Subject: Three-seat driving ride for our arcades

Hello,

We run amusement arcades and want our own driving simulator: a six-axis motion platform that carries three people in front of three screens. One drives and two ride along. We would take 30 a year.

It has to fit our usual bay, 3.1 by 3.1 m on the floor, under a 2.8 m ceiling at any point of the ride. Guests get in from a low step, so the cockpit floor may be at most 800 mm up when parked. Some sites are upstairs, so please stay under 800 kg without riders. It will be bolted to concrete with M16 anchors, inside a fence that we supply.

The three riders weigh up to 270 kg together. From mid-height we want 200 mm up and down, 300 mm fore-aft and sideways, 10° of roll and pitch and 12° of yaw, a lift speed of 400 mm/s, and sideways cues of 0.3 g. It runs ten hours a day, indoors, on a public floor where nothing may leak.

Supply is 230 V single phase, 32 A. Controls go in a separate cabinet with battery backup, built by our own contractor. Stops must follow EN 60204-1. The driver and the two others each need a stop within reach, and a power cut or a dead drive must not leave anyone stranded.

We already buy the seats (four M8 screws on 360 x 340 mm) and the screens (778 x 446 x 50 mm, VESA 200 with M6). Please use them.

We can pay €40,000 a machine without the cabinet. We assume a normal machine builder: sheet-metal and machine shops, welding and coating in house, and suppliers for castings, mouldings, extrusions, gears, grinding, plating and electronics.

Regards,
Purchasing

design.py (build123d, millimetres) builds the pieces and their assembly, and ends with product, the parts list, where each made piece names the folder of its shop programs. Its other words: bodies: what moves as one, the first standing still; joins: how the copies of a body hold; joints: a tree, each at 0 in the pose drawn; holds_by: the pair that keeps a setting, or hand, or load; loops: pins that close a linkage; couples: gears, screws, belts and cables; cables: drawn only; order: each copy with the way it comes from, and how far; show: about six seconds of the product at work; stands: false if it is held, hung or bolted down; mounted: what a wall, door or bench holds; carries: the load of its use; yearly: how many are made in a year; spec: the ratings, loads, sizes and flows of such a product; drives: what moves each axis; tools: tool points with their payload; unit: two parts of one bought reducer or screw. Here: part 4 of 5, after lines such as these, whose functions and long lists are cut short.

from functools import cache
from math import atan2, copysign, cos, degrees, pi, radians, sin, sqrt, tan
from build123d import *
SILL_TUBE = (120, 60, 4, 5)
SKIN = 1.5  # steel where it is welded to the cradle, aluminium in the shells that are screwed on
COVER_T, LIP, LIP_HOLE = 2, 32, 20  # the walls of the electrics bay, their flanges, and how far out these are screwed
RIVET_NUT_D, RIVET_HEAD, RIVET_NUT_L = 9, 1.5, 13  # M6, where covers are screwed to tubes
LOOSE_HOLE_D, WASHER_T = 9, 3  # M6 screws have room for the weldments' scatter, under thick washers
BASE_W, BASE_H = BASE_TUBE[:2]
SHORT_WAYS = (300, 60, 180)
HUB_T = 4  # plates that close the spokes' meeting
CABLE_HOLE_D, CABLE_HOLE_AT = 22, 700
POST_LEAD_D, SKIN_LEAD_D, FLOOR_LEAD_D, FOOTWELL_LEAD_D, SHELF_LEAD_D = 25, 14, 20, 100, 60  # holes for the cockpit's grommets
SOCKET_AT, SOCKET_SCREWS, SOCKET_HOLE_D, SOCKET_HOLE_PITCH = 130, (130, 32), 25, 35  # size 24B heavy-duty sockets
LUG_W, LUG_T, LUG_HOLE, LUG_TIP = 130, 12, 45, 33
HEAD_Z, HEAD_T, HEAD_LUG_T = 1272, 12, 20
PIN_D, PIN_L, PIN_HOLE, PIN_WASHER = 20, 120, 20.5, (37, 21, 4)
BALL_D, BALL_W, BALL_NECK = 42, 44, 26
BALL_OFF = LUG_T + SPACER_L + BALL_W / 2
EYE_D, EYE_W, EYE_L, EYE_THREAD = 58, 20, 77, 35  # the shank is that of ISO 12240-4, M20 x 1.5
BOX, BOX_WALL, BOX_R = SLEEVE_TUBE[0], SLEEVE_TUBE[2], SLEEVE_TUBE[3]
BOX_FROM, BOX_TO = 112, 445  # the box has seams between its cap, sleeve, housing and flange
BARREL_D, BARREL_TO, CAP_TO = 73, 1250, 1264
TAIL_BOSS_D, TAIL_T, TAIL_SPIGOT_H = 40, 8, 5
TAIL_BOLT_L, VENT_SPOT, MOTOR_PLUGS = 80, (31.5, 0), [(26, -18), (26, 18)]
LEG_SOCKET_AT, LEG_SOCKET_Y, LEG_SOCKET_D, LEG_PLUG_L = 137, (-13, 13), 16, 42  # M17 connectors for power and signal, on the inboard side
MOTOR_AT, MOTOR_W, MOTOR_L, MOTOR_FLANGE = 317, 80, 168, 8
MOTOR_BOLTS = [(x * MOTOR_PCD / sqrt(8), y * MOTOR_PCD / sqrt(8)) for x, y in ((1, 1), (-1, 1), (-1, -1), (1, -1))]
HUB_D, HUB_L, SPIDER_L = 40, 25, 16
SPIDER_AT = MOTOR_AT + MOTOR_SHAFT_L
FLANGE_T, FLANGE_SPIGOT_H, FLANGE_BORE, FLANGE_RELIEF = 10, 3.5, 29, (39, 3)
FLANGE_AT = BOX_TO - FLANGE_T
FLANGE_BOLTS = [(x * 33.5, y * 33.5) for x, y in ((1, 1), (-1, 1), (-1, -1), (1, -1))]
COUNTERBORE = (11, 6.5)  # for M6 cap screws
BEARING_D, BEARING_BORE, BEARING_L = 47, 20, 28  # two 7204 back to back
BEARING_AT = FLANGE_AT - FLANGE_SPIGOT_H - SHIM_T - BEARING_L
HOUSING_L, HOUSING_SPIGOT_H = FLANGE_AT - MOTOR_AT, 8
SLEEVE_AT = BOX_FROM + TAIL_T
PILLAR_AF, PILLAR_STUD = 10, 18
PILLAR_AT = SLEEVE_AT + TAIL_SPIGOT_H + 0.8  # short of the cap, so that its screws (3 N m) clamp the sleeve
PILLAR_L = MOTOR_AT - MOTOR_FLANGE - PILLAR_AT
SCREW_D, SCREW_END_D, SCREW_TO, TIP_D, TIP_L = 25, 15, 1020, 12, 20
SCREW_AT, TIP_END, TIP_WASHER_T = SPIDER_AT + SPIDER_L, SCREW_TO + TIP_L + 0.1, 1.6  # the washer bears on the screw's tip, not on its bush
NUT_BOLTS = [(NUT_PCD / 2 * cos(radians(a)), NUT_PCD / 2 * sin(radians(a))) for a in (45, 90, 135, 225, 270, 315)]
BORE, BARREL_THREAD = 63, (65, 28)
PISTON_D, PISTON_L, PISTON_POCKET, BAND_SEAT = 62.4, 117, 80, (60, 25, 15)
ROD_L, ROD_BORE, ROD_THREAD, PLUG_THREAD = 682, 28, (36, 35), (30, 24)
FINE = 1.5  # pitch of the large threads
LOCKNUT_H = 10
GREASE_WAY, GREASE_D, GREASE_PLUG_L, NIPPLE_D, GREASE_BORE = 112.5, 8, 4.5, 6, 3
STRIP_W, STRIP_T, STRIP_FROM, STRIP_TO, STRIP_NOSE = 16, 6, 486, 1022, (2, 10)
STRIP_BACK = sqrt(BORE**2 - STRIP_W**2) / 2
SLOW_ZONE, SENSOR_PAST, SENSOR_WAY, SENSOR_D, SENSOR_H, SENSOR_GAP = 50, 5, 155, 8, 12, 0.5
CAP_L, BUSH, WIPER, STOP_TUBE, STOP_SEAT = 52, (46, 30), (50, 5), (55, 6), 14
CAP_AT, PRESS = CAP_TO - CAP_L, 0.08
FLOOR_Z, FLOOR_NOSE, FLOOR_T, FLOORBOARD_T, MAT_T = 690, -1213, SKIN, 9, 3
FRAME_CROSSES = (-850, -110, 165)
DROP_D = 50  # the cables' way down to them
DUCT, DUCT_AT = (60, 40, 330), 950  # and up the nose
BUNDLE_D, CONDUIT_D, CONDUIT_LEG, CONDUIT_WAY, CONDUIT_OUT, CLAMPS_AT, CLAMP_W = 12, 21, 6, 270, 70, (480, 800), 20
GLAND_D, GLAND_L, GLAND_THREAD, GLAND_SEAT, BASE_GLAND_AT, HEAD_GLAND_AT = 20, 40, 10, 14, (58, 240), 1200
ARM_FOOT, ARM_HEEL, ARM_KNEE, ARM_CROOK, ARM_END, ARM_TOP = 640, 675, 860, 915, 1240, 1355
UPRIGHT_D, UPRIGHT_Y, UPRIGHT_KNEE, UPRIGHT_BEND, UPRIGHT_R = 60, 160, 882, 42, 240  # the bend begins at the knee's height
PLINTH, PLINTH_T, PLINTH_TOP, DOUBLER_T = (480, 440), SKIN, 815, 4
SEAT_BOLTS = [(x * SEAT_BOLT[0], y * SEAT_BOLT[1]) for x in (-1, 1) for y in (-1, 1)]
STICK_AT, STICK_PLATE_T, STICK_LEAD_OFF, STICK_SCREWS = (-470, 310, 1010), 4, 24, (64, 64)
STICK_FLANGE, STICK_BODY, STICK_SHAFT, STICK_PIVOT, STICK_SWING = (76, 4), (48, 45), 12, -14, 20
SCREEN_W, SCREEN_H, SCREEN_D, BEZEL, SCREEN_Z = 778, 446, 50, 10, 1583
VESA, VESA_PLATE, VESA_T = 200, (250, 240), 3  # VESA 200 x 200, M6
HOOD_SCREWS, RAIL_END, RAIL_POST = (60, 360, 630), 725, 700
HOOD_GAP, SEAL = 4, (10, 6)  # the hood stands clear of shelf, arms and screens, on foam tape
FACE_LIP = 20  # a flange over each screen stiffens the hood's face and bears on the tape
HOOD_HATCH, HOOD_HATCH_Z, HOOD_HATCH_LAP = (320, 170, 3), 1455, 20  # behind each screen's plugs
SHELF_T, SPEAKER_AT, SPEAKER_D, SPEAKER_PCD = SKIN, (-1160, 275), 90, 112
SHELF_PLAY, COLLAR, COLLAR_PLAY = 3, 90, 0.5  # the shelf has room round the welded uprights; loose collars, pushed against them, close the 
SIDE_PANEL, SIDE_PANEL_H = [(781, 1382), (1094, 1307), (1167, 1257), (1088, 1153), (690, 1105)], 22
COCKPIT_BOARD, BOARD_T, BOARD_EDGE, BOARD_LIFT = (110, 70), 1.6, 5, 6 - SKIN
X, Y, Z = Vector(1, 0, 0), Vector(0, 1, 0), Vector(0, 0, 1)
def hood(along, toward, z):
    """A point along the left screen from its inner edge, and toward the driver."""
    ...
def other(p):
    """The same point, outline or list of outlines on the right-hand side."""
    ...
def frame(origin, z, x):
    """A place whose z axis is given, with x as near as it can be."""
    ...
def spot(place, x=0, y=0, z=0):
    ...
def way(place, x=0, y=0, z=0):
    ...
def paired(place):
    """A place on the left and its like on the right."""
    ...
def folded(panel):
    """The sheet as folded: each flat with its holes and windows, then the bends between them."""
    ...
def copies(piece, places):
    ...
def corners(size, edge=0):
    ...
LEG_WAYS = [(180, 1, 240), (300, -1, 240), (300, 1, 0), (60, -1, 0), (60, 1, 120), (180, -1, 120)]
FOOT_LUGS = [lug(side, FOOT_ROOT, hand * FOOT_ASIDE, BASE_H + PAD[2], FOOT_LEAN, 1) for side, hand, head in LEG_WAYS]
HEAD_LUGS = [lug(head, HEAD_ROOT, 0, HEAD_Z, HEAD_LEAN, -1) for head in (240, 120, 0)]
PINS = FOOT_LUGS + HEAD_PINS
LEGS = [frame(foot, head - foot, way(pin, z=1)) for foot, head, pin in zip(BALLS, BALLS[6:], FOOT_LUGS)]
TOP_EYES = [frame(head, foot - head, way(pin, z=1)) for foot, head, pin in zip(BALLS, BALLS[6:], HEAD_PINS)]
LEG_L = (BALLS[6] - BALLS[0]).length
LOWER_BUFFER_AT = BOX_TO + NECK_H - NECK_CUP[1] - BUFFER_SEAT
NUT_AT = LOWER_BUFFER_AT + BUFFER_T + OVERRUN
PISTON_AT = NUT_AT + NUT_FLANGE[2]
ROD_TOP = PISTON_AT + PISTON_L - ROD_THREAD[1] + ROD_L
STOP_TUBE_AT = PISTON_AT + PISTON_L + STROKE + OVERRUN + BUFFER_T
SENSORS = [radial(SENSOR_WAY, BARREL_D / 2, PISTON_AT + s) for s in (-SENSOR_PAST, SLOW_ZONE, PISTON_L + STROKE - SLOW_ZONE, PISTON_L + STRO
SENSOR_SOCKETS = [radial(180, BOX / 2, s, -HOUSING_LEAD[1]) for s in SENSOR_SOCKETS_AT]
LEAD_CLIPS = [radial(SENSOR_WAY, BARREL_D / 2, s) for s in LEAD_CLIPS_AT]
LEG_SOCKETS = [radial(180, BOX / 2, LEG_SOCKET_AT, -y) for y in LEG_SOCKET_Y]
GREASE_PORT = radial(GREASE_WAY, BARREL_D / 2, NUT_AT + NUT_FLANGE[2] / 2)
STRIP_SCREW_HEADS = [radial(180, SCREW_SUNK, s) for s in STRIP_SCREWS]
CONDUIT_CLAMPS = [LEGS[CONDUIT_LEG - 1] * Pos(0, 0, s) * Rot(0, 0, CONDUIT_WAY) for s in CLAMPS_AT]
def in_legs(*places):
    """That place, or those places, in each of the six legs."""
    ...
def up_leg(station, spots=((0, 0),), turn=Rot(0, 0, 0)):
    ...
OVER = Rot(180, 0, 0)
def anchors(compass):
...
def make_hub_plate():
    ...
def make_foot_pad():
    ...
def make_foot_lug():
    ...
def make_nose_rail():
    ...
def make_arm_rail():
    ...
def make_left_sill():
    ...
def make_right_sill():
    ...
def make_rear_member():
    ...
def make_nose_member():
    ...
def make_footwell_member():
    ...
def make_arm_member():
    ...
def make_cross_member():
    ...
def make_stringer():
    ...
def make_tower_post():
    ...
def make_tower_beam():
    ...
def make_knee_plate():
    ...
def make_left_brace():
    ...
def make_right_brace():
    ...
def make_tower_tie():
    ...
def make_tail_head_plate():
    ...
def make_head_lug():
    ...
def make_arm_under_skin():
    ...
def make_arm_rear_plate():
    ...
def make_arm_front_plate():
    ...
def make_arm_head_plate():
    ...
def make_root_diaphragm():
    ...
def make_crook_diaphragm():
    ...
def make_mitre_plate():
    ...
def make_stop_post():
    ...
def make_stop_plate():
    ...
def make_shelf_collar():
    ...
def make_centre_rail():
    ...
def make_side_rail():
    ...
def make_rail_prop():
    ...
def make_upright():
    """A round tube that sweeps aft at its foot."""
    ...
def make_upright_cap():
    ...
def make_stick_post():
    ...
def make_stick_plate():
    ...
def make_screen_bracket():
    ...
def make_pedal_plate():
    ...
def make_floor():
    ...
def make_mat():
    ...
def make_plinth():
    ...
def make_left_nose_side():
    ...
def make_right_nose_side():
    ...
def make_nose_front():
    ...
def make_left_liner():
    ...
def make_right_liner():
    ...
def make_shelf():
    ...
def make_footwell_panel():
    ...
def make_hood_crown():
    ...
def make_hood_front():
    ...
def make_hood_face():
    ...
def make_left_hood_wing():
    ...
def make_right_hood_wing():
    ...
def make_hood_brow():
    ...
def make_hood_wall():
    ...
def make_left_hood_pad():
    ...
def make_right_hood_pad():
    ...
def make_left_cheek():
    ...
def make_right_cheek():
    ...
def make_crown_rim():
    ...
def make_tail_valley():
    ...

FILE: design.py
def make_left_tail_deck():
    return folded(LEFT_TAIL_DECK)


def make_right_tail_deck():
    return folded(RIGHT_TAIL_DECK)


def make_tail_fascia():
    return folded(TAIL_FASCIA)


def make_left_tail_side():
    return folded(LEFT_TAIL_SIDE)


def make_right_tail_side():
    return folded(RIGHT_TAIL_SIDE)


def make_left_skirt():
    return folded(LEFT_SKIRT)


def make_right_skirt():
    return folded(RIGHT_SKIRT)


def make_skirt_return():
    return folded(RETURN_STRIP)


def make_left_lamp_box():
    return folded(LEFT_LAMP_BOX)


def make_right_lamp_box():
    return folded(RIGHT_LAMP_BOX)


def make_tail_lens():
    return folded(TAIL_LENS_PLATE)


def make_badge_plate():
    return folded(BADGE_PLATE)


def make_left_side_panel():
    return folded(LEFT_SIDE_PANEL)


def make_right_side_panel():
    return folded(RIGHT_SIDE_PANEL)


def make_side_lens():
    return folded(SIDE_LENS_PLATE)


def make_left_pod():
    return folded(LEFT_POD)


def make_right_pod():
    return folded(RIGHT_POD)


def make_left_pod_nose():
    return folded(LEFT_POD_NOSE)


def make_right_pod_nose():
    return folded(RIGHT_POD_NOSE)


def make_pod_rim():
    return folded(POD_RIM_PLATE)


def make_pod_plate():
    return folded(POD_PLATE)


def make_bulkhead():
    return folded(BULKHEAD)


def make_rear_cover():
    return folded(REAR_COVER)


def make_bay_hatch():
    return folded(BAY_HATCH)


def make_hood_hatch():
    return folded(HOOD_HATCH_PLATE)


def make_cable_tray():
    return folded(CABLE_TRAY)


def make_nose_lens():
    return folded(NOSE_LENS_PLATE)


def make_floorboard():
    return folded(FLOORBOARD)


def make_heel_plate():
    return folded(HEEL_PLATE)


def make_seat_doubler():
    return folded(DOUBLER)


def make_tail_ceiling():
    return folded(CEILING)


def make_nose_jaw():
    return folded(NOSE_JAW)


def make_lamp_foot():
    return folded(LAMP_FOOT_STRIP)


# ---------------------------------------------------------------- assembly
def on_both(spots, out, t, hosts):
    """Rivet nuts at those spots of a tube on the left and of its like on the right: each its head's place, the cover's thickness, and the tube."""
    return [(at, t, host) for p in spots for at, host in zip(paired(frame(p + out * RIVET_HEAD, out, X + Y)), hosts)]


def listed(table):
    return [entry for entries in table.values() for entry in entries]


SILLS, POSTS, BEAMS = ["Left sill-1", "Right sill-1"], ["Tower post-1", "Tower post-2"], ["Tower beam-1", "Tower beam-2"]
BRACES, TAIL_SIDES, SKIRTS = ["Left brace-1", "Right brace-1"], ["Left tail side-1", "Right tail side-1"], ["Left skirt-1", "Right skirt-1"]
# Fasteners by what they hold; their copies are numbered in this order.
RIVET_NUTS = {
    "hood": on_both([hood(a, -RAIL_OUT, SCREEN_Z) for a in HOOD_SCREWS], -FACING, SKIN, ["Side rail-1", "Side rail-2"]),
    "bulkhead": on_both(FRONT_SCREWS, -TOWER_AFT, COVER_T, POSTS) + on_both(BRACE_SCREWS[:1], -TOWER_AFT, COVER_T, BRACES),
    "rear cover": on_both(BACK_SCREWS, TOWER_AFT, COVER_T, POSTS) + on_both(BRACE_SCREWS[1:], TOWER_AFT, COVER_T, BRACES) + on_both([BEAM_SCREW], -Z, COVER_T, BEAMS),
    "tail": on_both(SILL_SCREW_SPOTS, -Z, SKIN, SILLS),
    "tray": [nut for pair, host in zip(TRAY_SCREWS, TRAY_HOSTS) for nut in on_both(pair[:1], -Z, SKIN, [host] * 2)],
    "edges": [(at, COVER_T, host) for left, hosts in zip(BULKHEAD_EDGE + COVER_EDGE, [SKIRTS, TAIL_SIDES] * 2) for at, host in zip(paired(left), hosts)]}
# The tower's walls are thicker than the common rivet nut can grip
TOWER_COVERS = ("bulkhead", "rear cover")
LONG_RIVET_NUTS = [nut for cover, nuts in RIVET_NUTS.items() if cover in TOWER_COVERS for nut in nuts]
SHORT_RIVET_NUTS = [nut for cover, nuts in RIVET_NUTS.items() if cover not in TOWER_COVERS for nut in nuts]
LARGE_WASHERS = {**{cover: [at * Pos(0, 0, t) for at, t, host in nuts] for cover, nuts in RIVET_NUTS.items()},
                 **{f"screen {k + 1}": [at * Pos(x, y, VESA_FACE - VESA_T) * OVER for x, y in VESA_SPOTS] for k, at in enumerate(SCREENS)},
                 "head plate": [Pos(p - Z * HEAD_T) * OVER for p in FASCIA_SCREW_SPOTS]}
SMALL_CLINCH_NUTS = {"speakers": [at * Pos(0, 0, -SHELF_T) * OVER for at in SPEAKER_SCREWS],
                     **{f"tail lamp {k}": lamp.at_screws(BOARD_T + SKIN) for k, lamp in enumerate(TAIL_LAMPS, 1)},
                     "units": [at * Pos(0, 0, -COVER_T) * OVER for at in UNIT_SCREWS], "hatch": [at * Pos(0, 0, -2 * COVER_T) * OVER for at in HATCH_SCREWS]}
SHORT_SCREWS = {"speakers": [at * Pos(0, 0, 2) for at in SPEAKER_SCREWS],
                **{f"tail lamp {k}": [at * OVER for at in lamp.at_screws(0)] for k, lamp in enumerate(TAIL_LAMPS, 1)},
                "earth": [BASE_EARTH * Pos(0, 0, TERMINAL_T)], "units": [at * Pos(0, 0, UNIT_FLANGE[1]) for at in UNIT_SCREWS],
                "rear stop button": [REAR_STOP * Pos(x, y, 3) for x, y in STOP_SCREWS]}
SMALL_SCREWS = {"sockets": [at * Pos(0, 0, 4) for at in SOCKET_SCREW_SPOTS],
                **{f"side panel {k + 1}": [at * Pos(0, 0, SIDE_PANEL_H + SKIN) for at in SIDE_POSTS[3 * k:3 * k + 3]] for k in (0, 1)},
                "fan": [FAN_PLACE * Pos(x, y, -COVER_T) * OVER for x, y in FAN_SCREWS], "hatch": HATCH_SCREWS,
                "stick": [STICK * Pos(x, y, STICK_FLANGE[1]) for x, y in corners(STICK_SCREWS)]}
TAPPING_SCREWS = {"footwell panels": GLOW_SCREW_PLACES, "stop button": [STOP_BUTTON * Pos(x, y, 3) for x, y in STOP_SCREWS],
                  **{f"footwell lamp {k}": lamp.at_screws(BOARD_T) for k, lamp in enumerate(FOOTWELL_LAMPS, 1)},
                  "hood hatches": [at * Pos(x, y, HOOD_HATCH[2]) for at in HOOD_HATCHES for x, y in HOOD_HATCH_SCREWS]}


if __name__ == "__main__":
    assembly = Compound(children=[
        *copies(make_base_short_side(), [turn * BASE_SHORT_SIDE.place for turn in THIRDS]),  # Base short side
        *copies(make_base_long_side(), [turn * BASE_LONG_SIDE.place for turn in THIRDS[::2]]),  # Base long side
        BASE_SOCKET_SIDE.place * make_base_socket_side(),  # Base socket side-1
        *copies(make_long_spoke(), [turn * LONG_SPOKE.place for turn in THIRDS]),  # Long spoke
        *copies(make_short_spoke(), [turn * SHORT_SPOKE.place for turn in THIRDS]),  # Short spoke
        *copies(make_cross_bar(), [turn * at for turn in THIRDS for at in (CROSS_BAR.place, Rot(0, 0, -120) * CROSS_BAR.flipped)]),  # Cross bar
        *copies(make_hub_plate(), [HUB_PLATE.place, Pos(0, 0, HUB_T - BASE_H) * HUB_PLATE.place]),  # Hub plate
        *copies(make_foot_pad(), [at * FOOT_PAD.place for at in FOOT_PADS]),  # Foot pad
        *copies(make_foot_lug(), [at * FOOT_LUG.place for at in FOOT_LUGS]),  # Foot lug
        *copies(make_nose_rail(), [NOSE_RAIL.place, NOSE_RAIL.flipped]),  # Nose rail
        *copies(make_arm_rail(), [ARM_RAIL.place, ARM_RAIL.flipped]),  # Arm rail
        LEFT_SILL.place * make_left_sill(),  # Left sill-1
        RIGHT_SILL.place * make_right_sill(),  # Right sill-1
        REAR_MEMBER.place * make_rear_member(),  # Rear member-1
        NOSE_MEMBER.place * make_nose_member(),  # Nose member-1
        FOOTWELL_MEMBER.place * make_footwell_member(),  # Footwell member-1
        ARM_MEMBER.place * make_arm_member(),  # Arm member-1
        *copies(make_cross_member(), [Pos(x - FRAME_CROSSES[1], 0, 0) * CROSS_MEMBER.place for x in FRAME_CROSSES[1:]]),  # Cross member
        *copies(make_stringer(), [STRINGER.place, STRINGER.flipped]),  # Stringer
        *copies(make_tower_post(), [TOWER_POST.place, TOWER_POST.flipped]),  # Tower post
        *copies(make_tower_beam(), [TOWER_BEAM.place, TOWER_BEAM.flipped]),  # Tower beam
        *copies(make_knee_plate(), [KNEE_PLATE.place, KNEE_PLATE.flipped]),  # Knee plate
        TOWER_TIE.place * make_tower_tie(),  # Tower tie-1
        LEFT_BRACE.place * make_left_brace(),  # Left brace-1
        RIGHT_BRACE.place * make_right_brace(),  # Right brace-1
        TAIL_HEAD_PLATE.place * make_tail_head_plate(),  # Tail head plate-1
        *copies(make_head_lug(), [at * HEAD_LUG.place for at in HEAD_LUGS]),  # Head lug
        *copies(make_arm_tread(), [turn * ARM_TREAD.place for turn in BOTH_ARMS]),  # Arm tread
        *copies(make_arm_under_skin(), [turn * ARM_UNDER_SKIN.place for turn in BOTH_ARMS]),  # Arm under skin
        *copies(make_arm_rear_plate(), [ARM_REAR_PLATE.place, ARM_REAR_PLATE.flipped]),  # Arm rear plate
        *copies(make_arm_front_plate(), [ARM_FRONT_PLATE.place, ARM_FRONT_PLATE.flipped]),  # Arm front plate
        *copies(make_arm_head_plate(), [ARM_HEAD_PLATE.place, ARM_HEAD_PLATE.flipped]),  # Arm head plate
        *copies(make_root_diaphragm(), [turn * ROOT_DIAPHRAGM.place for turn in BOTH_ARMS]),  # Root diaphragm
        *copies(make_crook_diaphragm(), [turn * CROOK_DIAPHRAGM.place for turn in BOTH_ARMS]),  # Crook diaphragm
        *copies(make_mitre_plate(), RAIL_PLATES + SILL_PLATES),  # Mitre plate
        STOP_POST.place * make_stop_post(),  # Stop post-1
        REAR_STOP_PLATE.place * make_stop_plate(),  # Stop plate-1
        CENTRE_RAIL.place * make_centre_rail(),  # Centre rail-1
        *copies(make_side_rail(), [SIDE_RAIL.place, SIDE_RAIL.flipped]),  # Side rail
        *copies(make_rail_prop(), [RAIL_PROP.place, RAIL_PROP.flipped]),  # Rail prop
        *copies(make_upright(), UPRIGHTS),  # Upright
        *copies(make_upright_cap(), [Pos(spot(at, UPRIGHT_TOP)) for at in UPRIGHTS]),  # Upright cap
        STICK_POST.place * make_stick_post(),  # Stick post-1
        STICK_PLATE.place * make_stick_plate(),  # Stick plate-1
        *copies(make_screen_bracket(), [at * SCREEN_BRACKET.place for at in SCREENS]),  # Screen bracket
        PEDAL_PLATE.place * make_pedal_plate(),  # Pedal plate-1
        FLOOR.place * make_floor(),  # Floor-1
        MAT.place * make_mat(),  # Mat-1
        *copies(make_plinth(), [at * PLINTH_BOX.place for at in SEAT_PLACES]),  # Plinth
        LEFT_NOSE_SIDE.place * make_left_nose_side(),  # Left nose side-1
        RIGHT_NOSE_SIDE.place * make_right_nose_side(),  # Right nose side-1
        NOSE_FRONT.place * make_nose_front(),  # Nose front-1
        LEFT_LINER.place * make_left_liner(),  # Left liner-1
        RIGHT_LINER.place * make_right_liner(),  # Right liner-1
        SHELF.place * make_shelf(),  # Shelf-1

        *copies(make_shelf_collar(), [Pos(KNEE.X - COLLAR_PLAY, s * UPRIGHT_Y, ARM_TOP) for s in (-1, 1)]),  # Shelf collar
        *copies(make_footwell_panel(), [GLOW_PANEL.place, GLOW_PANEL.flipped]),  # Footwell panel
        HOOD_CROWN.place * make_hood_crown(),  # Hood crown-1
        HOOD_FRONT.place * make_hood_front(),  # Hood front-1
        HOOD_FACE.place * make_hood_face(),  # Hood face-1
        LEFT_HOOD_WING.place * make_left_hood_wing(),  # Left hood wing-1
        RIGHT_HOOD_WING.place * make_right_hood_wing(),  # Right hood wing-1
        *copies(make_hood_brow(), [HOOD_BROW_PLATE.place, HOOD_BROW_PLATE.flipped]),  # Hood brow
        *copies(make_hood_wall(), [HOOD_WALL.place, HOOD_WALL.flipped]),  # Hood wall
        LEFT_HOOD_PAD.place * make_left_hood_pad(),  # Left hood pad-1
        RIGHT_HOOD_PAD.place * make_right_hood_pad(),  # Right hood pad-1
        LEFT_CHEEK.place * make_left_cheek(),  # Left cheek-1
        RIGHT_CHEEK.place * make_right_cheek(),  # Right cheek-1
        CROWN_RIM.place * make_crown_rim(),  # Crown rim-1
        TAIL_VALLEY.place * make_tail_valley(),  # Tail valley-1
        LEFT_TAIL_DECK.place * make_left_tail_deck(),  # Left tail deck-1
        RIGHT_TAIL_DECK.place * make_right_tail_deck(),  # Right tail deck-1
        TAIL_FASCIA.place * make_tail_fascia(),  # Tail fascia-1
        LEFT_TAIL_SIDE.place * make_left_tail_side(),  # Left tail side-1
        RIGHT_TAIL_SIDE.place * make_right_tail_side(),  # Right tail side-1
        LEFT_SKIRT.place * make_left_skirt(),  # Left skirt-1
        RIGHT_SKIRT.place * make_right_skirt(),  # Right skirt-1
        *copies(make_skirt_return(), [RETURN_STRIP.place, RETURN_STRIP.flipped]),  # Skirt return
        LEFT_LAMP_BOX.place * make_left_lamp_box(),  # Left lamp box-1
        RIGHT_LAMP_BOX.place * make_right_lamp_box(),  # Right lamp box-1
        *copies(make_tail_lens(), [TAIL_LENS_PLATE.place, TAIL_LENS_PLATE.flipped]),  # Tail lens
        BADGE_PLATE.place * make_badge_plate(),  # Badge plate-1
        LEFT_SIDE_PANEL.place * make_left_side_panel(),  # Left side panel-1
        RIGHT_SIDE_PANEL.place * make_right_side_panel(),  # Right side panel-1
        *copies(make_side_lens(), [SIDE_LENS_PLATE.place, SIDE_LENS_PLATE.flipped]),  # Side lens
        LEFT_POD.place * make_left_pod(),  # Left pod-1
        RIGHT_POD.place * make_right_pod(),  # Right pod-1
        LEFT_POD_NOSE.place * make_left_pod_nose(),  # Left pod nose-1
        RIGHT_POD_NOSE.place * make_right_pod_nose(),  # Right pod nose-1
        *copies(make_pod_rim(), [POD_RIM_PLATE.place, POD_RIM_PLATE.flipped]),  # Pod rim
        *copies(make_pod_plate(), [POD_PLATE.place, POD_PLATE.flipped]),  # Pod plate
        BULKHEAD.place * make_bulkhead(),  # Bulkhead-1
        REAR_COVER.place * make_rear_cover(),  # Rear cover-1
        BAY_HATCH.place * make_bay_hatch(),  # Bay hatch-1
        *copies(make_hood_hatch(), [at * HOOD_HATCH_PLATE.place for at in HOOD_HATCHES]),  # Hood hatch
        *copies(make_cable_tray(), [turn * CABLE_TRAY.place for turn in TRAY_TURNS]),  # Cable tray
        *copies(make_nose_lens(), [NOSE_LENS_PLATE.place, NOSE_LENS_PLATE.flipped]),  # Nose lens
        FLOORBOARD.place * make_floorboard(),  # Floorboard-1
        HEEL_PLATE.place * make_heel_plate(),  # Heel plate-1
        *copies(make_seat_doubler(), [at * Pos(0, 0, -PLINTH_T) * DOUBLER.place for at in SEAT_BOLT_SPOTS]),  # Seat doubler
        CEILING.place * make_tail_ceiling(),  # Tail ceiling-1
        *copies(make_nose_jaw(), [NOSE_JAW.place, NOSE_JAW.flipped]),  # Nose jaw
        *copies(make_lamp_foot(), [at * LAMP_FOOT_STRIP.place for hand in zip(*map(paired, LAMP_FOOT_PLACES)) for at in hand]),  # Lamp foot
        *copies(make_anchor_sleeve(), [Pos(p) for compass in (0, 120, 240) for p in anchors(compass)]),  # Anchor sleeve
        *copies(make_rod_end_ball(), [pin * Pos(0, 0, BALL_OFF) for pin in PINS]),  # Rod end ball
        *copies(make_rod_end(), LEGS + TOP_EYES),  # Rod end
        *copies(make_joint_spacer(), [pin * Pos(0, 0, LUG_T) for pin in PINS]),  # Joint spacer
        *copies(make_joint_washer(), [pin * Pos(0, 0, BALL_OFF + BALL_W / 2) for pin in PINS] + LUG_BACKS),  # Joint washer
        *copies(make_joint_bolt(), [pin * Pos(0, 0, BALL_OFF + BALL_W / 2 + PIN_WASHER[2]) for pin in PINS]),  # Joint bolt
        *copies(make_joint_nut(), [back * Pos(0, 0, PIN_WASHER[2]) for back in LUG_BACKS]),  # Joint nut
        *copies(make_tail_cap(), up_leg(BOX_FROM)),  # Tail cap
        *copies(make_tail_bolt(), up_leg(SLEEVE_AT + TAIL_SPIGOT_H)),  # Tail bolt
        *copies(make_leg_socket(), in_legs(*LEG_SOCKETS)),  # Leg socket
        *copies(make_socket_nut(), [at * Pos(0, 0, -BOX_WALL) * OVER for at in in_legs(*LEG_SOCKETS)]),  # Socket nut
        *copies(make_leg_plug(), in_legs(*LEG_SOCKETS)),  # Leg plug
        *copies(make_breather(), up_leg(BOX_FROM, [VENT_SPOT], OVER)),  # Breather
        *copies(make_leg_screw(), up_leg(BOX_FROM + COUNTERBORE[1], MOTOR_BOLTS, OVER) + up_leg(BOX_TO - COUNTERBORE[1], FLANGE_BOLTS)),  # Leg screw
        *copies(make_motor_sleeve(), up_leg(SLEEVE_AT)),  # Motor sleeve
        *copies(make_pillar(), up_leg(PILLAR_AT, MOTOR_BOLTS)),  # Pillar
        *copies(make_servo_motor(), up_leg(MOTOR_AT)),  # Servo motor
        *copies(make_motor_shaft(), up_leg(MOTOR_AT)),  # Motor shaft
        *copies(make_motor_key(), up_leg(SPIDER_AT - HUB_L / 2, [(MOTOR_KEY[1], 0)])),  # Motor key
        *copies(make_motor_hub(), up_leg(SPIDER_AT)),  # Motor hub
        *copies(make_spider(), up_leg(SPIDER_AT)),  # Spider
        *copies(make_screw_hub(), up_leg(SCREW_AT, turn=OVER)),  # Screw hub
        *copies(make_screw_key(), up_leg(SCREW_AT + HUB_L / 2, [(SCREW_KEY[1], 0)])),  # Screw key
        *copies(make_set_screw(), in_legs(Pos(sum(MOTOR_KEY) + 8, 0, SPIDER_AT - HUB_L / 2) * Rot(0, 90, 0), Pos(sum(SCREW_KEY) + 8, 0, SCREW_AT + HUB_L / 2) * Rot(0, 90, 0))),  # Set screw
        *copies(make_bearing_housing(), up_leg(MOTOR_AT)),  # Bearing housing
        *copies(make_bearing_nut(), up_leg(BEARING_AT - BEARING_NUT_H)),  # Bearing nut
        *copies(make_bearing_outer(), up_leg(BEARING_AT)),  # Bearing outer
        *copies(make_bearing_inner(), up_leg(BEARING_AT)),  # Bearing inner
        *copies(make_bearing_shim(), up_leg(BEARING_AT + BEARING_L)),  # Bearing shim
        *copies(make_barrel_flange(), up_leg(FLANGE_AT)),  # Barrel flange
        *copies(make_barrel(), up_leg(BOX_TO)),  # Barrel
        *copies(make_lower_buffer(), up_leg(LOWER_BUFFER_AT)),  # Lower buffer
        *copies(make_grease_plug(), in_legs(GREASE_PORT)),  # Grease plug
        *copies(make_key_strip(), up_leg(STRIP_FROM, [(-STRIP_BACK, 0)])),  # Key strip
        *copies(make_strip_screw(), in_legs(*STRIP_SCREW_HEADS)),  # Strip screw
        *copies(make_limit_sensor(), in_legs(*SENSORS)),  # Limit sensor
        *copies(make_sensor_socket(), in_legs(*SENSOR_SOCKETS)),  # Sensor socket
        *copies(make_lead_clip(), in_legs(*LEAD_CLIPS)),  # Lead clip
        *copies(make_ball_screw(), LEGS),  # Ball screw
        *copies(make_ball_nut(), up_leg(NUT_AT)),  # Ball nut
        *copies(make_nut_screw(), up_leg(NUT_AT, NUT_BOLTS, OVER)),  # Nut screw
        *copies(make_piston(), up_leg(PISTON_AT)),  # Piston
        *copies(make_guide_band(), up_leg(PISTON_AT + BAND_SEAT[1])),  # Guide band
        *copies(make_tip_bush(), up_leg(SCREW_TO)),  # Tip bush
        *copies(make_tip_washer(), up_leg(TIP_END)),  # Tip washer
        *copies(make_tip_screw(), up_leg(TIP_END + TIP_WASHER_T)),  # Tip screw
        *copies(make_rod(), up_leg(ROD_TOP - ROD_L)),  # Rod
        *copies(make_upper_buffer(), up_leg(STOP_TUBE_AT, turn=OVER)),  # Upper buffer
        *copies(make_stop_tube(), up_leg(STOP_TUBE_AT)),  # Stop tube
        *copies(make_front_cap(), up_leg(CAP_AT)),  # Front cap
        *copies(make_guide_bush(), up_leg(CAP_AT + STOP_SEAT)),  # Guide bush
        *copies(make_wiper_case(), up_leg(CAP_TO - WIPER[1])),  # Wiper case
        *copies(make_wiper_lip(), up_leg(CAP_TO - WIPER[1])),  # Wiper lip
        *copies(make_rod_plug(), up_leg(ROD_TOP)),  # Rod plug
        *copies(make_locknut(), up_leg(LEG_L - EYE_L - LOCKNUT_H)),  # Locknut
        *copies(make_grommet(), GROMMETS),  # Grommet
        *copies(make_socket_grommet(), SOCKET_HOLES),  # Socket grommet
        *copies(make_post_grommet(), POST_GROMMETS),  # Post grommet
        *copies(make_skin_grommet(), SKIN_GROMMETS),  # Skin grommet
        *copies(make_floor_grommet(), [Pos(p) for p in FLOOR_LEADS] + [Pos(STICK_LEAD - Z * FLOOR_T) * OVER]),  # Floor grommet
        *copies(make_drop_grommet(), [Pos(DROP), Pos(DROP - Z * SILL_TUBE[1]) * OVER]),  # Drop grommet
        Pos(TEMPLE.X + SKIN + DUCT[1] / 2, 0, DUCT_AT) * make_cable_duct(),  # Cable duct-1
        Pos(0, 0, ARM_TOP) * make_hood_seal(),  # Hood seal-1
        *copies(make_screen_seal(), [at * Pos(0, SCREEN_H / 2, (SEAL[0] - FACE_LIP) / 2) for at in SCREENS]),  # Screen seal
        Pos(FLOOR_LEAD - Z * FLOOR_T) * OVER * make_footwell_grommet(),  # Footwell grommet-1
        Pos() * make_edge_trim(),  # Edge trim-1
        Pos(SHELF_LEAD) * make_shelf_grommet(),  # Shelf grommet-1
        *copies(make_tower_plug(), TOWER_PLUGS),  # Tower plug
        *copies(make_rail_plug(), RAIL_PLUGS),  # Rail plug
        *copies(make_socket(), SOCKETS),  # Socket
        *copies(make_bundle_gland(), [BASE_GLAND, HEAD_GLAND]),  # Bundle gland
        HEAD_HOLE * make_head_plug(),  # Head plug-1
        *copies(make_conduit_clamp(), CONDUIT_CLAMPS),  # Conduit clamp
        STOP_GROMMET * make_stop_grommet(),  # Stop grommet-1
        *copies(make_seat_frame(), SEAT_PLACES),  # Seat frame
        *copies(make_seat_cushion(), SEAT_PLACES),  # Seat cushion
        *copies(make_seat_back(), SEAT_PLACES),  # Seat back
        *copies(make_headrest(), SEAT_PLACES),  # Headrest
        *copies(make_seat_screw(), [at * Pos(0, 0, -PLINTH_T - DOUBLER_T) * OVER for at in SEAT_BOLT_SPOTS]),  # Seat screw
        *copies(make_screen_case(), SCREENS),  # Screen case
        *copies(make_screen_panel(), SCREENS),  # Screen panel
        *copies(make_rivet_nut(), [at for at, t, host in SHORT_RIVET_NUTS]),  # Rivet nut
        *copies(make_long_rivet_nut(), [at for at, t, host in LONG_RIVET_NUTS]),  # Long rivet nut
        *copies(make_large_washer(), listed(LARGE_WASHERS)),  # Large washer
        *copies(make_cover_screw(), [at * Pos(0, 0, WASHER_T) for at in listed(LARGE_WASHERS)[:-2]]),  # Cover screw
        *copies(make_pedal_screw(), [PEDALS * Pos(x, y, 4) for x, y in corners(PEDAL_SCREWS)]),  # Pedal screw
        *copies(make_small_clinch_nut(), listed(SMALL_CLINCH_NUTS)),  # Small clinch nut
        *copies(make_short_screw(), listed(SHORT_SCREWS)),  # Short screw
        *copies(make_earth_stud(), [at * Pos(0, 0, -t) for at, t in zip(EARTHS, EARTH_SHEETS)]),  # Earth stud
        *copies(make_earth_terminal(), EARTHS + [BASE_EARTH]),  # Earth terminal
        *copies(make_earth_nut(), [at * Pos(0, 0, TERMINAL_T) for at in EARTHS]),  # Earth nut
        *copies(make_clinch_nut(), [Pos(p + Z * SKIN) for p in FASCIA_SCREW_SPOTS]),  # Clinch nut
        *copies(make_head_plate_screw(), [at * Pos(0, 0, WASHER_T) for at in LARGE_WASHERS["head plate"]]),  # Head plate screw

        *copies(make_small_screw(), listed(SMALL_SCREWS)),  # Small screw
        *copies(make_tapping_screw(), listed(TAPPING_SCREWS)),  # Tapping screw
        *copies(make_panel_standoff(), SIDE_POSTS),  # Panel standoff
        *copies(make_board_standoff(), STANDOFFS),  # Board standoff
        *copies(make_board_screw(), [at * Pos(0, 0, SKIN + BOARD_LIFT + BOARD_T) for at in STANDOFFS]),  # Board screw
        LEFT_TAIL_LAMP.place * make_left_tail_lamp_board(),  # Left tail lamp board-1
        RIGHT_TAIL_LAMP.place * make_right_tail_lamp_board(),  # Right tail lamp board-1
        LEFT_SIDE_LAMP.place * make_left_side_lamp_board(),  # Left side lamp board-1
        RIGHT_SIDE_LAMP.place * make_right_side_lamp_board(),  # Right side lamp board-1
        LEFT_FOOTWELL_LAMP.place * make_left_footwell_lamp_board(),  # Left footwell lamp board-1
        RIGHT_FOOTWELL_LAMP.place * make_right_footwell_lamp_board(),  # Right footwell lamp board-1
        *copies(make_nose_light(), NOSE_LIGHTS),  # Nose light
        COCKPIT_BOARD_PLACE * make_cockpit_board(),  # Cockpit board-1
        BAY * Pos(*UNITS["Computer"][0], 0) * make_computer(),  # Computer-1
        BAY * Pos(*UNITS["Power supply"][0], 0) * make_power_supply(),  # Power supply-1
        BAY * Pos(*UNITS["Amplifier"][0], 0) * make_amplifier(),  # Amplifier-1
        BAY * Pos(*UNITS["Mains block"][0], 0) * make_mains_block(),  # Mains block-1
        FAN_PLACE * make_fan(),  # Fan-1
        *copies(make_speaker(), SPEAKERS),  # Speaker
        *copies(make_stop_button(), [STOP_BUTTON, REAR_STOP]),  # Stop button
        STICK * make_stick_base(),  # Stick base-1
        STICK * Pos(0, 0, STICK_PIVOT) * make_stick(),  # Stick-1
        PEDALS * make_pedal_base(),  # Pedal base-1
        *copies(make_pedal(), [PEDALS * Pos(x, *PEDAL_PIVOT) for x in PEDAL_SPOTS]),  # Pedal
    ])


# ---------------------------------------------------------------- the product: pieces
BLACK, DARK_STEEL = "#2a2a2c paint", "blackened steel"
SIX = range(1, 7)


def made(material, finish, *names):
    return {name: {"folder": name.lower().replace(" ", "_"), "material": material, "finish": finish} for name in names}


def bought(name, grams, material="steel", finish=DARK_STEEL, threads=()):
    return {"bought": name, "grams": grams, "material": material, "finish": finish, "threads": list(threads)}


def thread(male, d, pitch, start, end):
    point = lambda p: [0, 0, p] if isinstance(p, (int, float)) else list(p)
    return {"male": male, "d": d, "pitch": pitch, "from": point(start), "to": point(end)}


def tapped(d, pitch, spots, low, high):
    return [thread(False, d, pitch, (x, y, low), (x, y, high)) for x, y in spots]


MOTOR = "AC servo motor, 80 mm flange, 230 V 1.2 kW 3000 rpm, 3.8 N m (9.5 peak on its drive), with 24 V spring brake of 5 N m and absolute encoder"
BALL_SCREW = "ball screw 25 x 8, rolled, with flange nut and its funnel grease nipple, machined ends and shrunk-on bearing collar"
ROD_END = "high-misalignment rod end, 20 mm bore, female M20 x 1.5"
COUPLING = "jaw coupling size 19, keyed bores 19 and 15, 12.5 N m (25 peak)"
BEARINGS = "angular-contact ball bearing pair 7204 DB, 20 x 47 x 28"
WIPER_SEAL = "metal-cased rod wiper seal 40 x 50 x 5/7"
SCREEN = "LCD screen with a picture of 758 x 426, 230 V 60 W, VESA 200"
SEAT = "upholstered seat with headrest, inbuilt lap belt, buckle switch and occupancy switch"
PEDAL_SET = "three-pedal set with return springs and load cells, USB"
JOYSTICK = "single-axis panel joystick with centring spring and Hall sensor, USB"
HUB_THREAD = [thread(False, 5, 0.8, (HUB_D / 2, 0, -HUB_L / 2), (9, 0, -HUB_L / 2))]
PIECES = {
    **made("mild steel S235", BLACK,
    "Base short side", "Base long side", "Base socket side", "Long spoke", "Short spoke", "Cross bar", "Nose rail", "Arm rail", "Left sill", "Right sill",
    "Rear member", "Nose member", "Footwell member", "Arm member", "Cross member", "Stringer", "Tower post", "Tower beam", "Centre rail", "Side rail",
    "Rail prop", "Upright", "Tower tie", "Left brace", "Right brace", "Stop post", "Stick post"),
    **made("mild steel S235", BLACK,
    "Hub plate", "Foot pad", "Foot lug", "Tail head plate", "Head lug", "Arm tread", "Arm under skin", "Arm rear plate", "Arm front plate",
    "Arm head plate", "Screen bracket", "Pedal plate", "Heel plate", "Seat doubler", "Root diaphragm", "Crook diaphragm", "Mitre plate", "Stop plate",
    "Upright cap", "Stick plate", "Knee plate"),
    **made("steel DC01", BLACK,
    "Floor", "Plinth", "Left nose side", "Right nose side", "Nose front", "Left liner", "Right liner", "Shelf", "Shelf collar", "Nose jaw", "Lamp foot"),
    **made("aluminium 5052-H32", BLACK,
    "Hood crown", "Hood front", "Hood face", "Left hood wing", "Right hood wing", "Hood brow", "Hood wall", "Left hood pad", "Right hood pad",
    "Left cheek", "Right cheek", "Tail valley", "Left tail deck", "Right tail deck", "Tail fascia", "Left tail side", "Right tail side",
    "Left skirt", "Right skirt", "Skirt return", "Left lamp box", "Right lamp box", "Left side panel", "Right side panel", "Left pod", "Right pod",
    "Left pod nose", "Right pod nose", "Bulkhead", "Rear cover", "Tail ceiling", "Bay hatch", "Cable tray"),
    **made("plywood", BLACK, "Floorboard"),
    **made("rubber", "black rubber", "Mat"),
    **made("TPU", "#c0281e plastic", "Lower buffer", "Upper buffer"),
    **made("ABS", "#2a2a2c plastic", "Crown rim", "Pod rim", "Pod plate", "Hood hatch"),
    **made("acrylic", "#5560e8 plastic", "Footwell panel", "Nose lens"),
    **made("acrylic", "#a6d8ff plastic", "Tail lens"),
    **made("acrylic", "#f4f6ff plastic", "Side lens"),
    **made("acrylic", "#101010 plastic", "Badge plate"),
    **made("aluminium 6061-T6", "#2a2a2c anodised aluminium", "Tail cap", "Bearing housing", "Front cap"),
    **made("aluminium 6061-T6", "aluminium", "Piston", "Stop tube"),
    **made("structural steel S355", BLACK, "Barrel", "Barrel flange"),
    **made("mild steel S235", BLACK, "Motor sleeve", "Anchor sleeve"),
    **made("alloy steel 42CrMo4", DARK_STEEL, "Joint spacer"),
    **made("steel C45", DARK_STEEL, "Rod plug"),
    **made("steel C45", "chrome", "Rod"),
    **made("free-cutting steel 11SMnPb30", DARK_STEEL, "Pillar"),
    **made("brass C360", "brass", "Key strip"),
    **made("acetal (POM)", "white plastic", "Tip bush"),
    **made("FR4", "white plastic", *[f"{hand} {lens} lamp board" for lens in ("tail", "side", "footwell") for hand in ("Left", "Right")]),
    **made("FR4", "green plastic", "Cockpit board"),
    "Rod end": bought(ROD_END, 560, threads=[thread(False, PIN_D, FINE, EYE_L, EYE_L - EYE_THREAD)]),
    "Rod end ball": bought(ROD_END, 180),
    "Joint washer": bought("hardened chamfered washer EN 14399-6, 21 x 37 x 4", 21),
    "Tail bolt": bought("cap screw ISO 12474 M20 x 1.5 x 80", 265, threads=[thread(True, PIN_D, FINE, 52 - TAIL_BOLT_L, -TAIL_BOLT_L)]),
    "Servo motor": bought(MOTOR, 3300, "aluminium", "black paint"),
    "Motor shaft": bought(MOTOR, 1050, finish="steel"),
    "Motor key": bought("parallel key DIN 6885 A 6 x 6 x 20", 5, finish="steel"),
    "Screw key": bought("parallel key DIN 6885 A 5 x 5 x 20", 4, finish="steel"),
    "Motor hub": bought(COUPLING, 75, "aluminium", "aluminium", HUB_THREAD),
    "Screw hub": bought(COUPLING, 80, "aluminium", "aluminium", HUB_THREAD),
    "Spider": bought(COUPLING, 12, "TPU", "#c0281e plastic"),
    "Bearing outer": bought(BEARINGS, 120, finish="steel"),
    "Bearing inner": bought(BEARINGS, 100, finish="steel"),
    "Bearing shim": bought("shim ring DIN 988 37 x 47 x 0.5", 2.5, finish="steel"),
    "Bearing nut": bought("bearing nut KMK 4, M20 x 1, with locking insert", 30, threads=[thread(False, BEARING_BORE, 1, 0, BEARING_NUT_H)]),
    "Ball screw": bought(BALL_SCREW, 2250, finish="steel", threads=[thread(True, BEARING_BORE, 1, SCREW_AT + HUB_L + 1, BEARING_AT + 1),
                                                                  thread(False, 8, 1.25, TIP_END, TIP_END - 18)]),
    "Ball nut": bought(BALL_SCREW, 450, finish="steel"),
    "Guide band": {**bought("PTFE-bronze guide band 15 x 1.5", 11, "PTFE", "brown plastic"), "flexible": True},
    "Guide bush": bought("sintered bronze plain bearing bush 40 E7 x 46 r7 x 30", 82, "bronze", "bronze"),
    "Wiper case": bought(WIPER_SEAL, 6),
    "Wiper lip": bought(WIPER_SEAL, 3, "rubber NBR", "black rubber"),
    "Limit sensor": bought("flush inductive sensor M8 x 1, 3 mm on all metals, 24 V, normally closed, with lock nut and side lead; two share a 4-pole M8 plug", 8, "brass",
                           threads=[thread(True, SENSOR_D, 1, 0, SENSOR_FACE)]),
    "Sensor socket": bought("keyed M8 panel socket, 4 poles, 30 V 3 A", 6, "brass", threads=[thread(True, SENSOR_D, 1, 0, -7)]),
    "Lead clip": bought("self-adhesive cable clip for two 2.5 mm leads", 0.8, "PA6", "black plastic"),
    "Leg socket": bought("keyed M17 panel socket, with a power insert (7 poles, 630 V 16 A) or a signal insert (17 poles)", 24, "zinc",
                         threads=[thread(True, LEG_SOCKET_D, FINE, 0, -8), thread(True, LEG_SOCKET_NOSE[0], 1, *LEG_SOCKET_NOSE[1:])]),
    "Socket nut": bought("toothed lock nut M16 x 1.5", 4, "brass", "brass", [thread(False, LEG_SOCKET_D, FINE, 0, 4)]),
    "Leg plug": bought("keyed M17 cable plug with cable clamp, for power (7 poles, 630 V 16 A) or signal (17 poles)", 45, "zinc",
                       threads=[thread(False, LEG_SOCKET_NOSE[0], 1, *LEG_SOCKET_NOSE[1:])]),
    "Breather": bought("sintered breather filter M12 x 1.5, 150 l/min", 10, "brass", "brass", [thread(True, 12, FINE, 0, -8)]),
    "Grease plug": bought("collar blanking plug M8 x 1 x 4.5 with hexagon socket", 3, threads=[thread(True, GREASE_D, 1, 0, -GREASE_PLUG_L)]),
    **{name: bought(f"cable grommet for a {d} mm hole", d / 10, "rubber", "black rubber") for name, d in (
        ("Grommet", CABLE_HOLE_D), ("Post grommet", POST_LEAD_D), ("Skin grommet", SKIN_LEAD_D), ("Stop grommet", SKIN_LEAD_D), ("Floor grommet", FLOOR_LEAD_D),
        ("Socket grommet", SOCKET_HOLE_D), ("Footwell grommet", FOOTWELL_LEAD_D), ("Shelf grommet", SHELF_LEAD_D), ("Drop grommet", DROP_D))},
    "Edge trim": bought("rubber edge trim, 6 mm bead, for 1.5 mm sheet", 90, "rubber EPDM", "black rubber"),
    "Rivet nut": bought("knurled flat-head multi-grip rivet nut M6, for 1 to 4.5 mm", 4, finish="zinc steel", threads=[thread(False, 6, 1, -5, -RIVET_NUT_L)]),
    "Long rivet nut": bought("knurled flat-head rivet nut M6, for 3 to 5.5 mm", 4.5, finish="zinc steel", threads=[thread(False, 6, 1, -6, -RIVET_NUT_L - 1)]),
    "Large washer": bought("thick washer DIN 7349 M6, 17 x 3", 4.6),
    "Earth terminal": bought("toothed ring terminal M4, for 1.5 mm2", 1, "brass", "tin"),
    "Tower plug": bought("ribbed end plug for 100 x 50 tube", 22, "PP", "black plastic"),
    "Rail plug": bought("ribbed end plug for 80 x 40 tube", 14, "PP", "black plastic"),
    "Bundle gland": bought("conduit gland M20 x 1.5 for corrugated conduit NW17, with cable grip", 22, "PA6", "black plastic", [thread(True, GLAND_D, FINE, 0, -GLAND_THREAD)]),
    "Head plug": bought("blanking plug M20 x 1.5", 3, "PA6", "black plastic", [thread(True, GLAND_D, FINE, 0, -6)]),
    "Conduit clamp": bought("band clamp for 73 mm tube, with a stand-off saddle clip for corrugated conduit NW17", 75),
    "Socket": bought("heavy-duty keyed socket, size 24B, with a power insert (64 poles, 500 V 16 A) or a signal insert (108 poles, 250 V 10 A)", 320, "aluminium", "dark grey paint"),
    "Cable duct": bought("self-adhesive PVC cable trunking 60 x 40 with lid", 135, "PVC", "black plastic"),
    **{name: bought("self-adhesive EPDM foam tape 10 x 6", grams, "foam", "black rubber") for name, grams in (("Hood seal", 18), ("Screen seal", 6))},
    "Fan": bought("axial fan 120 x 25, 12 V 4 W, 150 m3/h, with M4 inserts and plug", 160, "plastic", "black plastic", tapped(4, 0.7, FAN_SCREWS, 0, 12)),
    "Seat frame": bought(SEAT, 11000, finish="black paint", threads=tapped(8, 1.25, SEAT_BOLTS, 0, 10)),
    **{name: bought(SEAT, grams, "fabric over foam", "#242426 fabric") for name, grams in (("Seat cushion", 1800), ("Seat back", 1800), ("Headrest", 400))},
    "Screen case": bought(SCREEN, 4200, "plastic", "#77777a plastic", tapped(6, 1, VESA_SPOTS, -SCREEN_D, 14 - SCREEN_D)),
    "Screen panel": bought(SCREEN, 2300, "glass", "#161618 plastic"),
    **{name: bought(label, grams, "aluminium", "dark grey paint") for name, label, grams in (
        ("Computer", "small-form computer with three display outputs, 230 V 300 W", 2400), ("Power supply", "enclosed power supply 230 V to 12 V 8.5 A, fused", 340),
        ("Amplifier", "stereo amplifier 12 V 2 x 15 W", 300), ("Mains block", "enclosed mains distributor 230 V with 6 A breaker, earth bar, stop-loop terminals and RJ45 jack", 380))},
    "Speaker": bought("loudspeaker 100 mm, 4 ohm 20 W", 420),
    "Nose light": bought("edge-lit LED backlight 96 x 20 x 3, white, 12 V 30 mA, with lead and plug", 7, "acrylic", "white plastic"),
    "Stop button": bought("emergency stop button in its box, two channels, 24 V", 160, "plastic", "#c0281e plastic"),
    "Stick base": bought(JOYSTICK, 260, "zinc", "black paint"),
    "Stick": bought(JOYSTICK, 140, "aluminium", "black rubber"),
    "Pedal base": bought(PEDAL_SET, 1500),
    "Pedal": bought(PEDAL_SET, 300, "aluminium", "black paint"),
    **{name: {"bought": size, "finish": DARK_STEEL} for name, size in {
        "Joint bolt": f"ISO4762 M20x{PIN_L}", "Joint nut": "ISO7040 M20", "Locknut": "ISO4035 M20x1.5", "Leg screw": "ISO4762 M6x20",
        "Nut screw": "ISO7380 M6x25", "Tip screw": "ISO7380 M8x16", "Tip washer": "ISO7089 M8", "Strip screw": "ISO10642 M4x10", "Set screw": "ISO4026 M5x8", "Seat screw": "ISO4762 M8x16",
        "Cover screw": "ISO7380 M6x16", "Pedal screw": "ISO7380 M6x10", "Head plate screw": "ISO7380 M6x25", "Small screw": "ISO7380 M4x10",
        "Board screw": "ISO7045 M3x6", "Tapping screw": "TAPPING 3.5x9.5", "Clinch nut": "CLINCH M6", "Board standoff": "STANDOFF M3x6",
        "Panel standoff": "STANDOFF M4x22", "Short screw": "ISO7380 M4x6", "Small clinch nut": "CLINCH M4", "Earth stud": "STUD M4x10", "Earth nut": "ISO4032 M4"}.items()},
}
PIECES["Piston"]["threads"] = [thread(False, ROD_THREAD[0], FINE, PISTON_L, PISTON_POCKET)]
PIECES["Rod"]["threads"] = [thread(True, ROD_THREAD[0], FINE, 0, ROD_THREAD[1] - RELIEF), thread(False, PLUG_THREAD[0], FINE, ROD_L, ROD_RELIEF_AT)]
PIECES["Rod plug"]["threads"] = [thread(True, PLUG_THREAD[0], FINE, -PLUG_THREAD[1], -RELIEF), thread(True, PIN_D, FINE, PLUG_TOP, STUD_AT)]
PIECES["Barrel"]["threads"] = [thread(False, BARREL_THREAD[0], FINE, BARREL_L, BARREL_RELIEF_AT), thread(False, BARREL_THREAD[0], FINE, 0, BARREL_FOOT_THREAD)]
PIECES["Barrel flange"]["threads"] = [thread(True, BARREL_THREAD[0], FINE, NECK_PILOT_AT, FLANGE_T + RELIEF)]
PIECES["Front cap"]["threads"] = [thread(True, BARREL_THREAD[0], FINE, CAP_PILOT, CAP_SHOULDER - RELIEF)]
PIECES["Pillar"]["threads"] = [thread(True, 6, 1, PILLAR_L + PILLAR_STUD, PILLAR_L + 2), thread(False, 6, 1, 0, PILLAR_TAP)]
PIECES["Bearing housing"]["threads"] = tapped(6, 1, MOTOR_BOLTS, 0, BOLT_TAP) + tapped(6, 1, FLANGE_BOLTS, HOUSING_L, HOUSING_L - BOLT_TAP)
PIECES["Arm head plate"]["threads"] = [thread(False, GLAND_D, FINE, *[ARM_HEAD_PLATE.plane.to_local_coords(spot(HEAD_HOLE, z=z)) for z in (0, -HEAD_T)])]

# ---------------------------------------------------------------- the product: joins and order of assembly
# Welds are MIG fillets on tube and plate, and TIG corner seams, ground flush, on the skins, whose free edges are dressed round.
# Lenses, trim and floorboard are bedded in elastic polyurethane; the legs' large threads and small parts take anaerobic or epoxy glue.
# Every screw without a locking nut is set with locking compound, which joins doesn't list
JOINS = []


def some(name, first, last=None):
    return [f"{name}-{k}" for k in range(first, (last or first) + 1)]


def put(names, source=None, travel=100, **holds):
    """A step of assembly. source: the way that the copies come from, or a list of moves from their place outward.
    weld=, glue=, press= and so on name what they are joined to: a list for all, or a tuple with one entry a copy."""
    names = [names] if isinstance(names, str) else names
    for how, partners in holds.items():
        pairs = zip(names, partners) if isinstance(partners, tuple) else [(names[0], p) for p in partners] if len(names) == 1 else [(n, p) for n in names for p in partners]
        JOINS.extend([a, b, how] for a, b in pairs)
    if isinstance(source, list):
        return {"put": names, "path": source}
    return {"put": names} if source is None else {"put": names, "from": source.normalized(), "travel": travel}


def fastened(name, table, key, travel=60, onward=None, **holds):
    """The steps for the fasteners under that key of their table, each from where its head looks. onward: a further move, out of a nook."""
    before = sum(len(table[k]) for k in list(table)[:list(table).index(key)])
    return [put(f"{name}-{before + k}", [way(at, z=1) * travel, onward] if onward else way(at, z=1), travel, **holds) for k, at in enumerate(table[key], 1)]


def group(name, steps):
    return {"group": name, "steps": steps}


def base_steps():
    """Thirds 1, 2 and 3 are the short sides at the rear left, the rear right and the front."""
    longs = ["Base long side-1", "Base socket side-1", "Base long side-2"]
    steps = [put("Base short side-1")]
    for k in range(3):
        shorts = [f"Base short side-{k + 1}"] + ["Base short side-1"] * (k == 2)
        steps += [put(longs[k], Z, weld=shorts)] + [put(f"Base short side-{k + 2}", Z, weld=[longs[k]]) for _ in range(k < 2)]
    steps.append(put("Hub plate-2", Z))
    for k in range(3):
        steps += [put(f"Long spoke-{k + 1}", Z, weld=[f"Base short side-{k + 1}", "Hub plate-2"]), put(f"Short spoke-{k + 1}", Z, weld=[longs[k], "Hub plate-2"]),
                  put(some("Cross bar", 2 * k + 1, 2 * k + 2), Z, weld=(longs[k], longs[k - 1]))]
        JOINS.extend([bar, f"Long spoke-{k + 1}", "weld"] for bar in steps[-1]["put"])
    return steps + [
        put("Hub plate-1", Z, weld=some("Long spoke", 1, 3) + some("Short spoke", 1, 3)),
        put(some("Anchor sleeve", 1, 6), Z, weld=tuple(side for side in longs for _ in range(2))),
        put(some("Foot pad", 1, 6), Z, weld=tuple(f"Base short side-{SHORT_WAYS.index(side) + 1}" for side, hand, head in LEG_WAYS)),
        put(some("Foot lug", 1, 6), Z, weld=tuple(some("Foot pad", 1, 6))),
        *[put(f"Grommet-{n}", way(at, z=1), 30, snap=[longs[(0, 120, 240).index(LEG_WAYS[n - 1][2])]]) for n, at in zip(SIX, GROMMETS)],
        put(some("Socket grommet", 1, 6), Z, 30, snap=[longs[1]]),
        put(some("Socket", 1, 2) + ["Bundle gland-1", f"Earth terminal-{len(EARTHS) + 1}"], Z),
        *fastened("Small screw", SMALL_SCREWS, "sockets"), *fastened("Short screw", SHORT_SCREWS, "earth")]


def leg_parts(n):
    """The copies of leg n, by the body that carries them."""
    of = lambda name, each=1, skip=0: some(name, skip + each * (n - 1) + 1, skip + each * n)
    ones = lambda *names: [f"{name}-{n}" for name in names]
    return of, {
        f"barrel {n}": ones("Rod end", "Tail cap", "Tail bolt", "Breather", "Motor sleeve", "Servo motor", "Bearing housing", "Bearing outer", "Barrel flange", "Barrel",
                            "Bearing shim", "Grease plug", "Lower buffer", "Upper buffer", "Key strip", "Stop tube", "Front cap", "Guide bush", "Wiper case", "Wiper lip")
        + of("Leg screw", 4) + of("Leg screw", 4, 24) + of("Pillar", 4) + of("Strip screw", 3) + of("Limit sensor", 4)
        + some("Conduit clamp", 1, 2) * (n == CONDUIT_LEG) + [c for name in ("Sensor socket", "Lead clip", "Leg socket", "Socket nut", "Leg plug") for c in of(name, 2)],
        f"rotor {n}": ones("Ball screw", "Motor shaft", "Motor key", "Motor hub", "Spider", "Screw hub", "Screw key", "Bearing nut", "Bearing inner", "Tip bush", "Tip washer", "Tip screw")
        + of("Set screw", 2),
        f"rod {n}": ones("Rod", "Ball nut", "Piston", "Guide band", "Rod plug", "Locknut") + of("Nut screw", 6) + of("Rod end", 1, 6)}


def leg_steps(n):
    of = leg_parts(n)[0]
    up, out, outward = way(LEGS[n - 1], z=1), way(LEGS[n - 1], x=1), lambda at: way(LEGS[n - 1] * at, z=1)
    sets = of("Set screw", 2)
    JOINS.extend([of("Wiper case") + of("Front cap") + ["press"], of("Front cap") + of("Barrel") + ["glue"], of("Barrel") + of("Barrel flange") + ["glue"]])
    clamps = [put(some("Conduit clamp", 1, 2), up, BARREL_L, clamp=of("Barrel"))] if n == CONDUIT_LEG else []
    JOINS.append(of("Wiper lip") + of("Wiper case") + ["glue"])  # vulcanised by its maker
    return [
        group(f"spindle {n}", [
            put(of("Ball screw") + of("Ball nut")), put(of("Piston"), up, 520), put(of("Nut screw", 6), -up, 130),
            {"put": of("Guide band"), "in_place": "wound"}, put(of("Tip bush"), up, 40), put(of("Tip washer"), up, 40), put(of("Tip screw"), up, 40),
            put(of("Rod"), up, 460, glue=of("Piston"))]),
        group(f"tube {n}", [put(of("Barrel")), put(of("Key strip"), -up, 590), put(of("Strip screw", 3), -out, 30)]),
        group(f"sleeve {n}", [put(of("Motor sleeve")), put(of("Leg socket", 2), -out, 30), put(of("Socket nut", 2), out, 20)]),
        group(f"motor {n}", [put(of("Servo motor") + of("Motor shaft")), put(of("Motor key"), out, 50), put(of("Motor hub"), up, 50), put(sets[0], out, 50),
                             put(of("Spider"), up, 40)]),
        group(f"tail cap {n}", [put(of("Tail cap")), put(of("Breather"), -up, 40), put(of("Tail bolt"), up, 100),
                                put(of("Rod end") + of("Rod end ball"), -up, 60)]),
        group(f"front cap {n}", [put(of("Front cap")), put(of("Guide bush"), -up, 60, press=of("Front cap")), put(of("Wiper case") + of("Wiper lip"), up, 20),
                                 put(of("Stop tube"), -up, 40, glue=of("Front cap")), put(of("Upper buffer"), -up, 40, glue=of("Stop tube"))]),
        group(f"leg {n}", [
            put(of("Barrel flange")), put(of("Lower buffer"), up, 40, glue=of("Barrel flange")), put(f"@spindle {n}", up, 160),
            put(of("Bearing shim"), -up, 80), put(of("Bearing outer") + of("Bearing inner"), -up, 80), put(of("Bearing nut"), -up, 50), put(of("Screw key"), out, 60), put(of("Screw hub"), -up, 40),
            put(sets[1], out, 60), put(of("Bearing housing"), -up, 100), put(of("Leg screw", 4, 24), up, 60),
            put(f"@tube {n}", up, 860), *clamps, put(of("Grease plug"), outward(GREASE_PORT), 30),
            put(of("Limit sensor", 4), outward(SENSORS[0]), 30), put(of("Lead clip", 2), outward(SENSORS[0]), 30, glue=of("Barrel")), put(of("Sensor socket", 2), -out, 30),
            put(f"@motor {n}", -up, 70), put(of("Pillar", 4), -up, 200), put(f"@sleeve {n}", -up, 220), put(f"@tail cap {n}", -up, 50), put(of("Leg screw", 4), -up, 120),
            put(f"@front cap {n}", up, 290), put(of("Rod plug"), up, 50, glue=of("Rod")), put(of("Locknut"), up, 60), put(of("Rod end", 1, 6) + of("Rod end ball", 1, 6), up, 60)])]


def earth_stud(k, sheet):
    return put(f"Earth stud-{k}", -way(EARTHS[k - 1], z=1), 20, press=[sheet])


def earth_lead(k):
    return [put(f"Earth {part}-{k}", way(EARTHS[k - 1], z=1), 30) for part in ("terminal", "nut")]


def screwed(cover):
    return [step for part in ("Large washer", "Cover screw") for step in fastened(part, LARGE_WASHERS, cover)]


def riveted(in_the_tail):
    return [put(f"{name}-{k}", way(at, z=1), 30, crimp=[host]) for name, nuts in (("Rivet nut", SHORT_RIVET_NUTS), ("Long rivet nut", LONG_RIVET_NUTS))
            for k, (at, t, host) in enumerate(nuts, 1) if (host in TAIL_SIDES + SKIRTS) == in_the_tail]


def clinched(key, sheet):
    return fastened("Small clinch nut", SMALL_CLINCH_NUTS, key, 40, press=[sheet])


def hands():
    return [(1, "Left", lambda v: v), (2, "Right", other)]
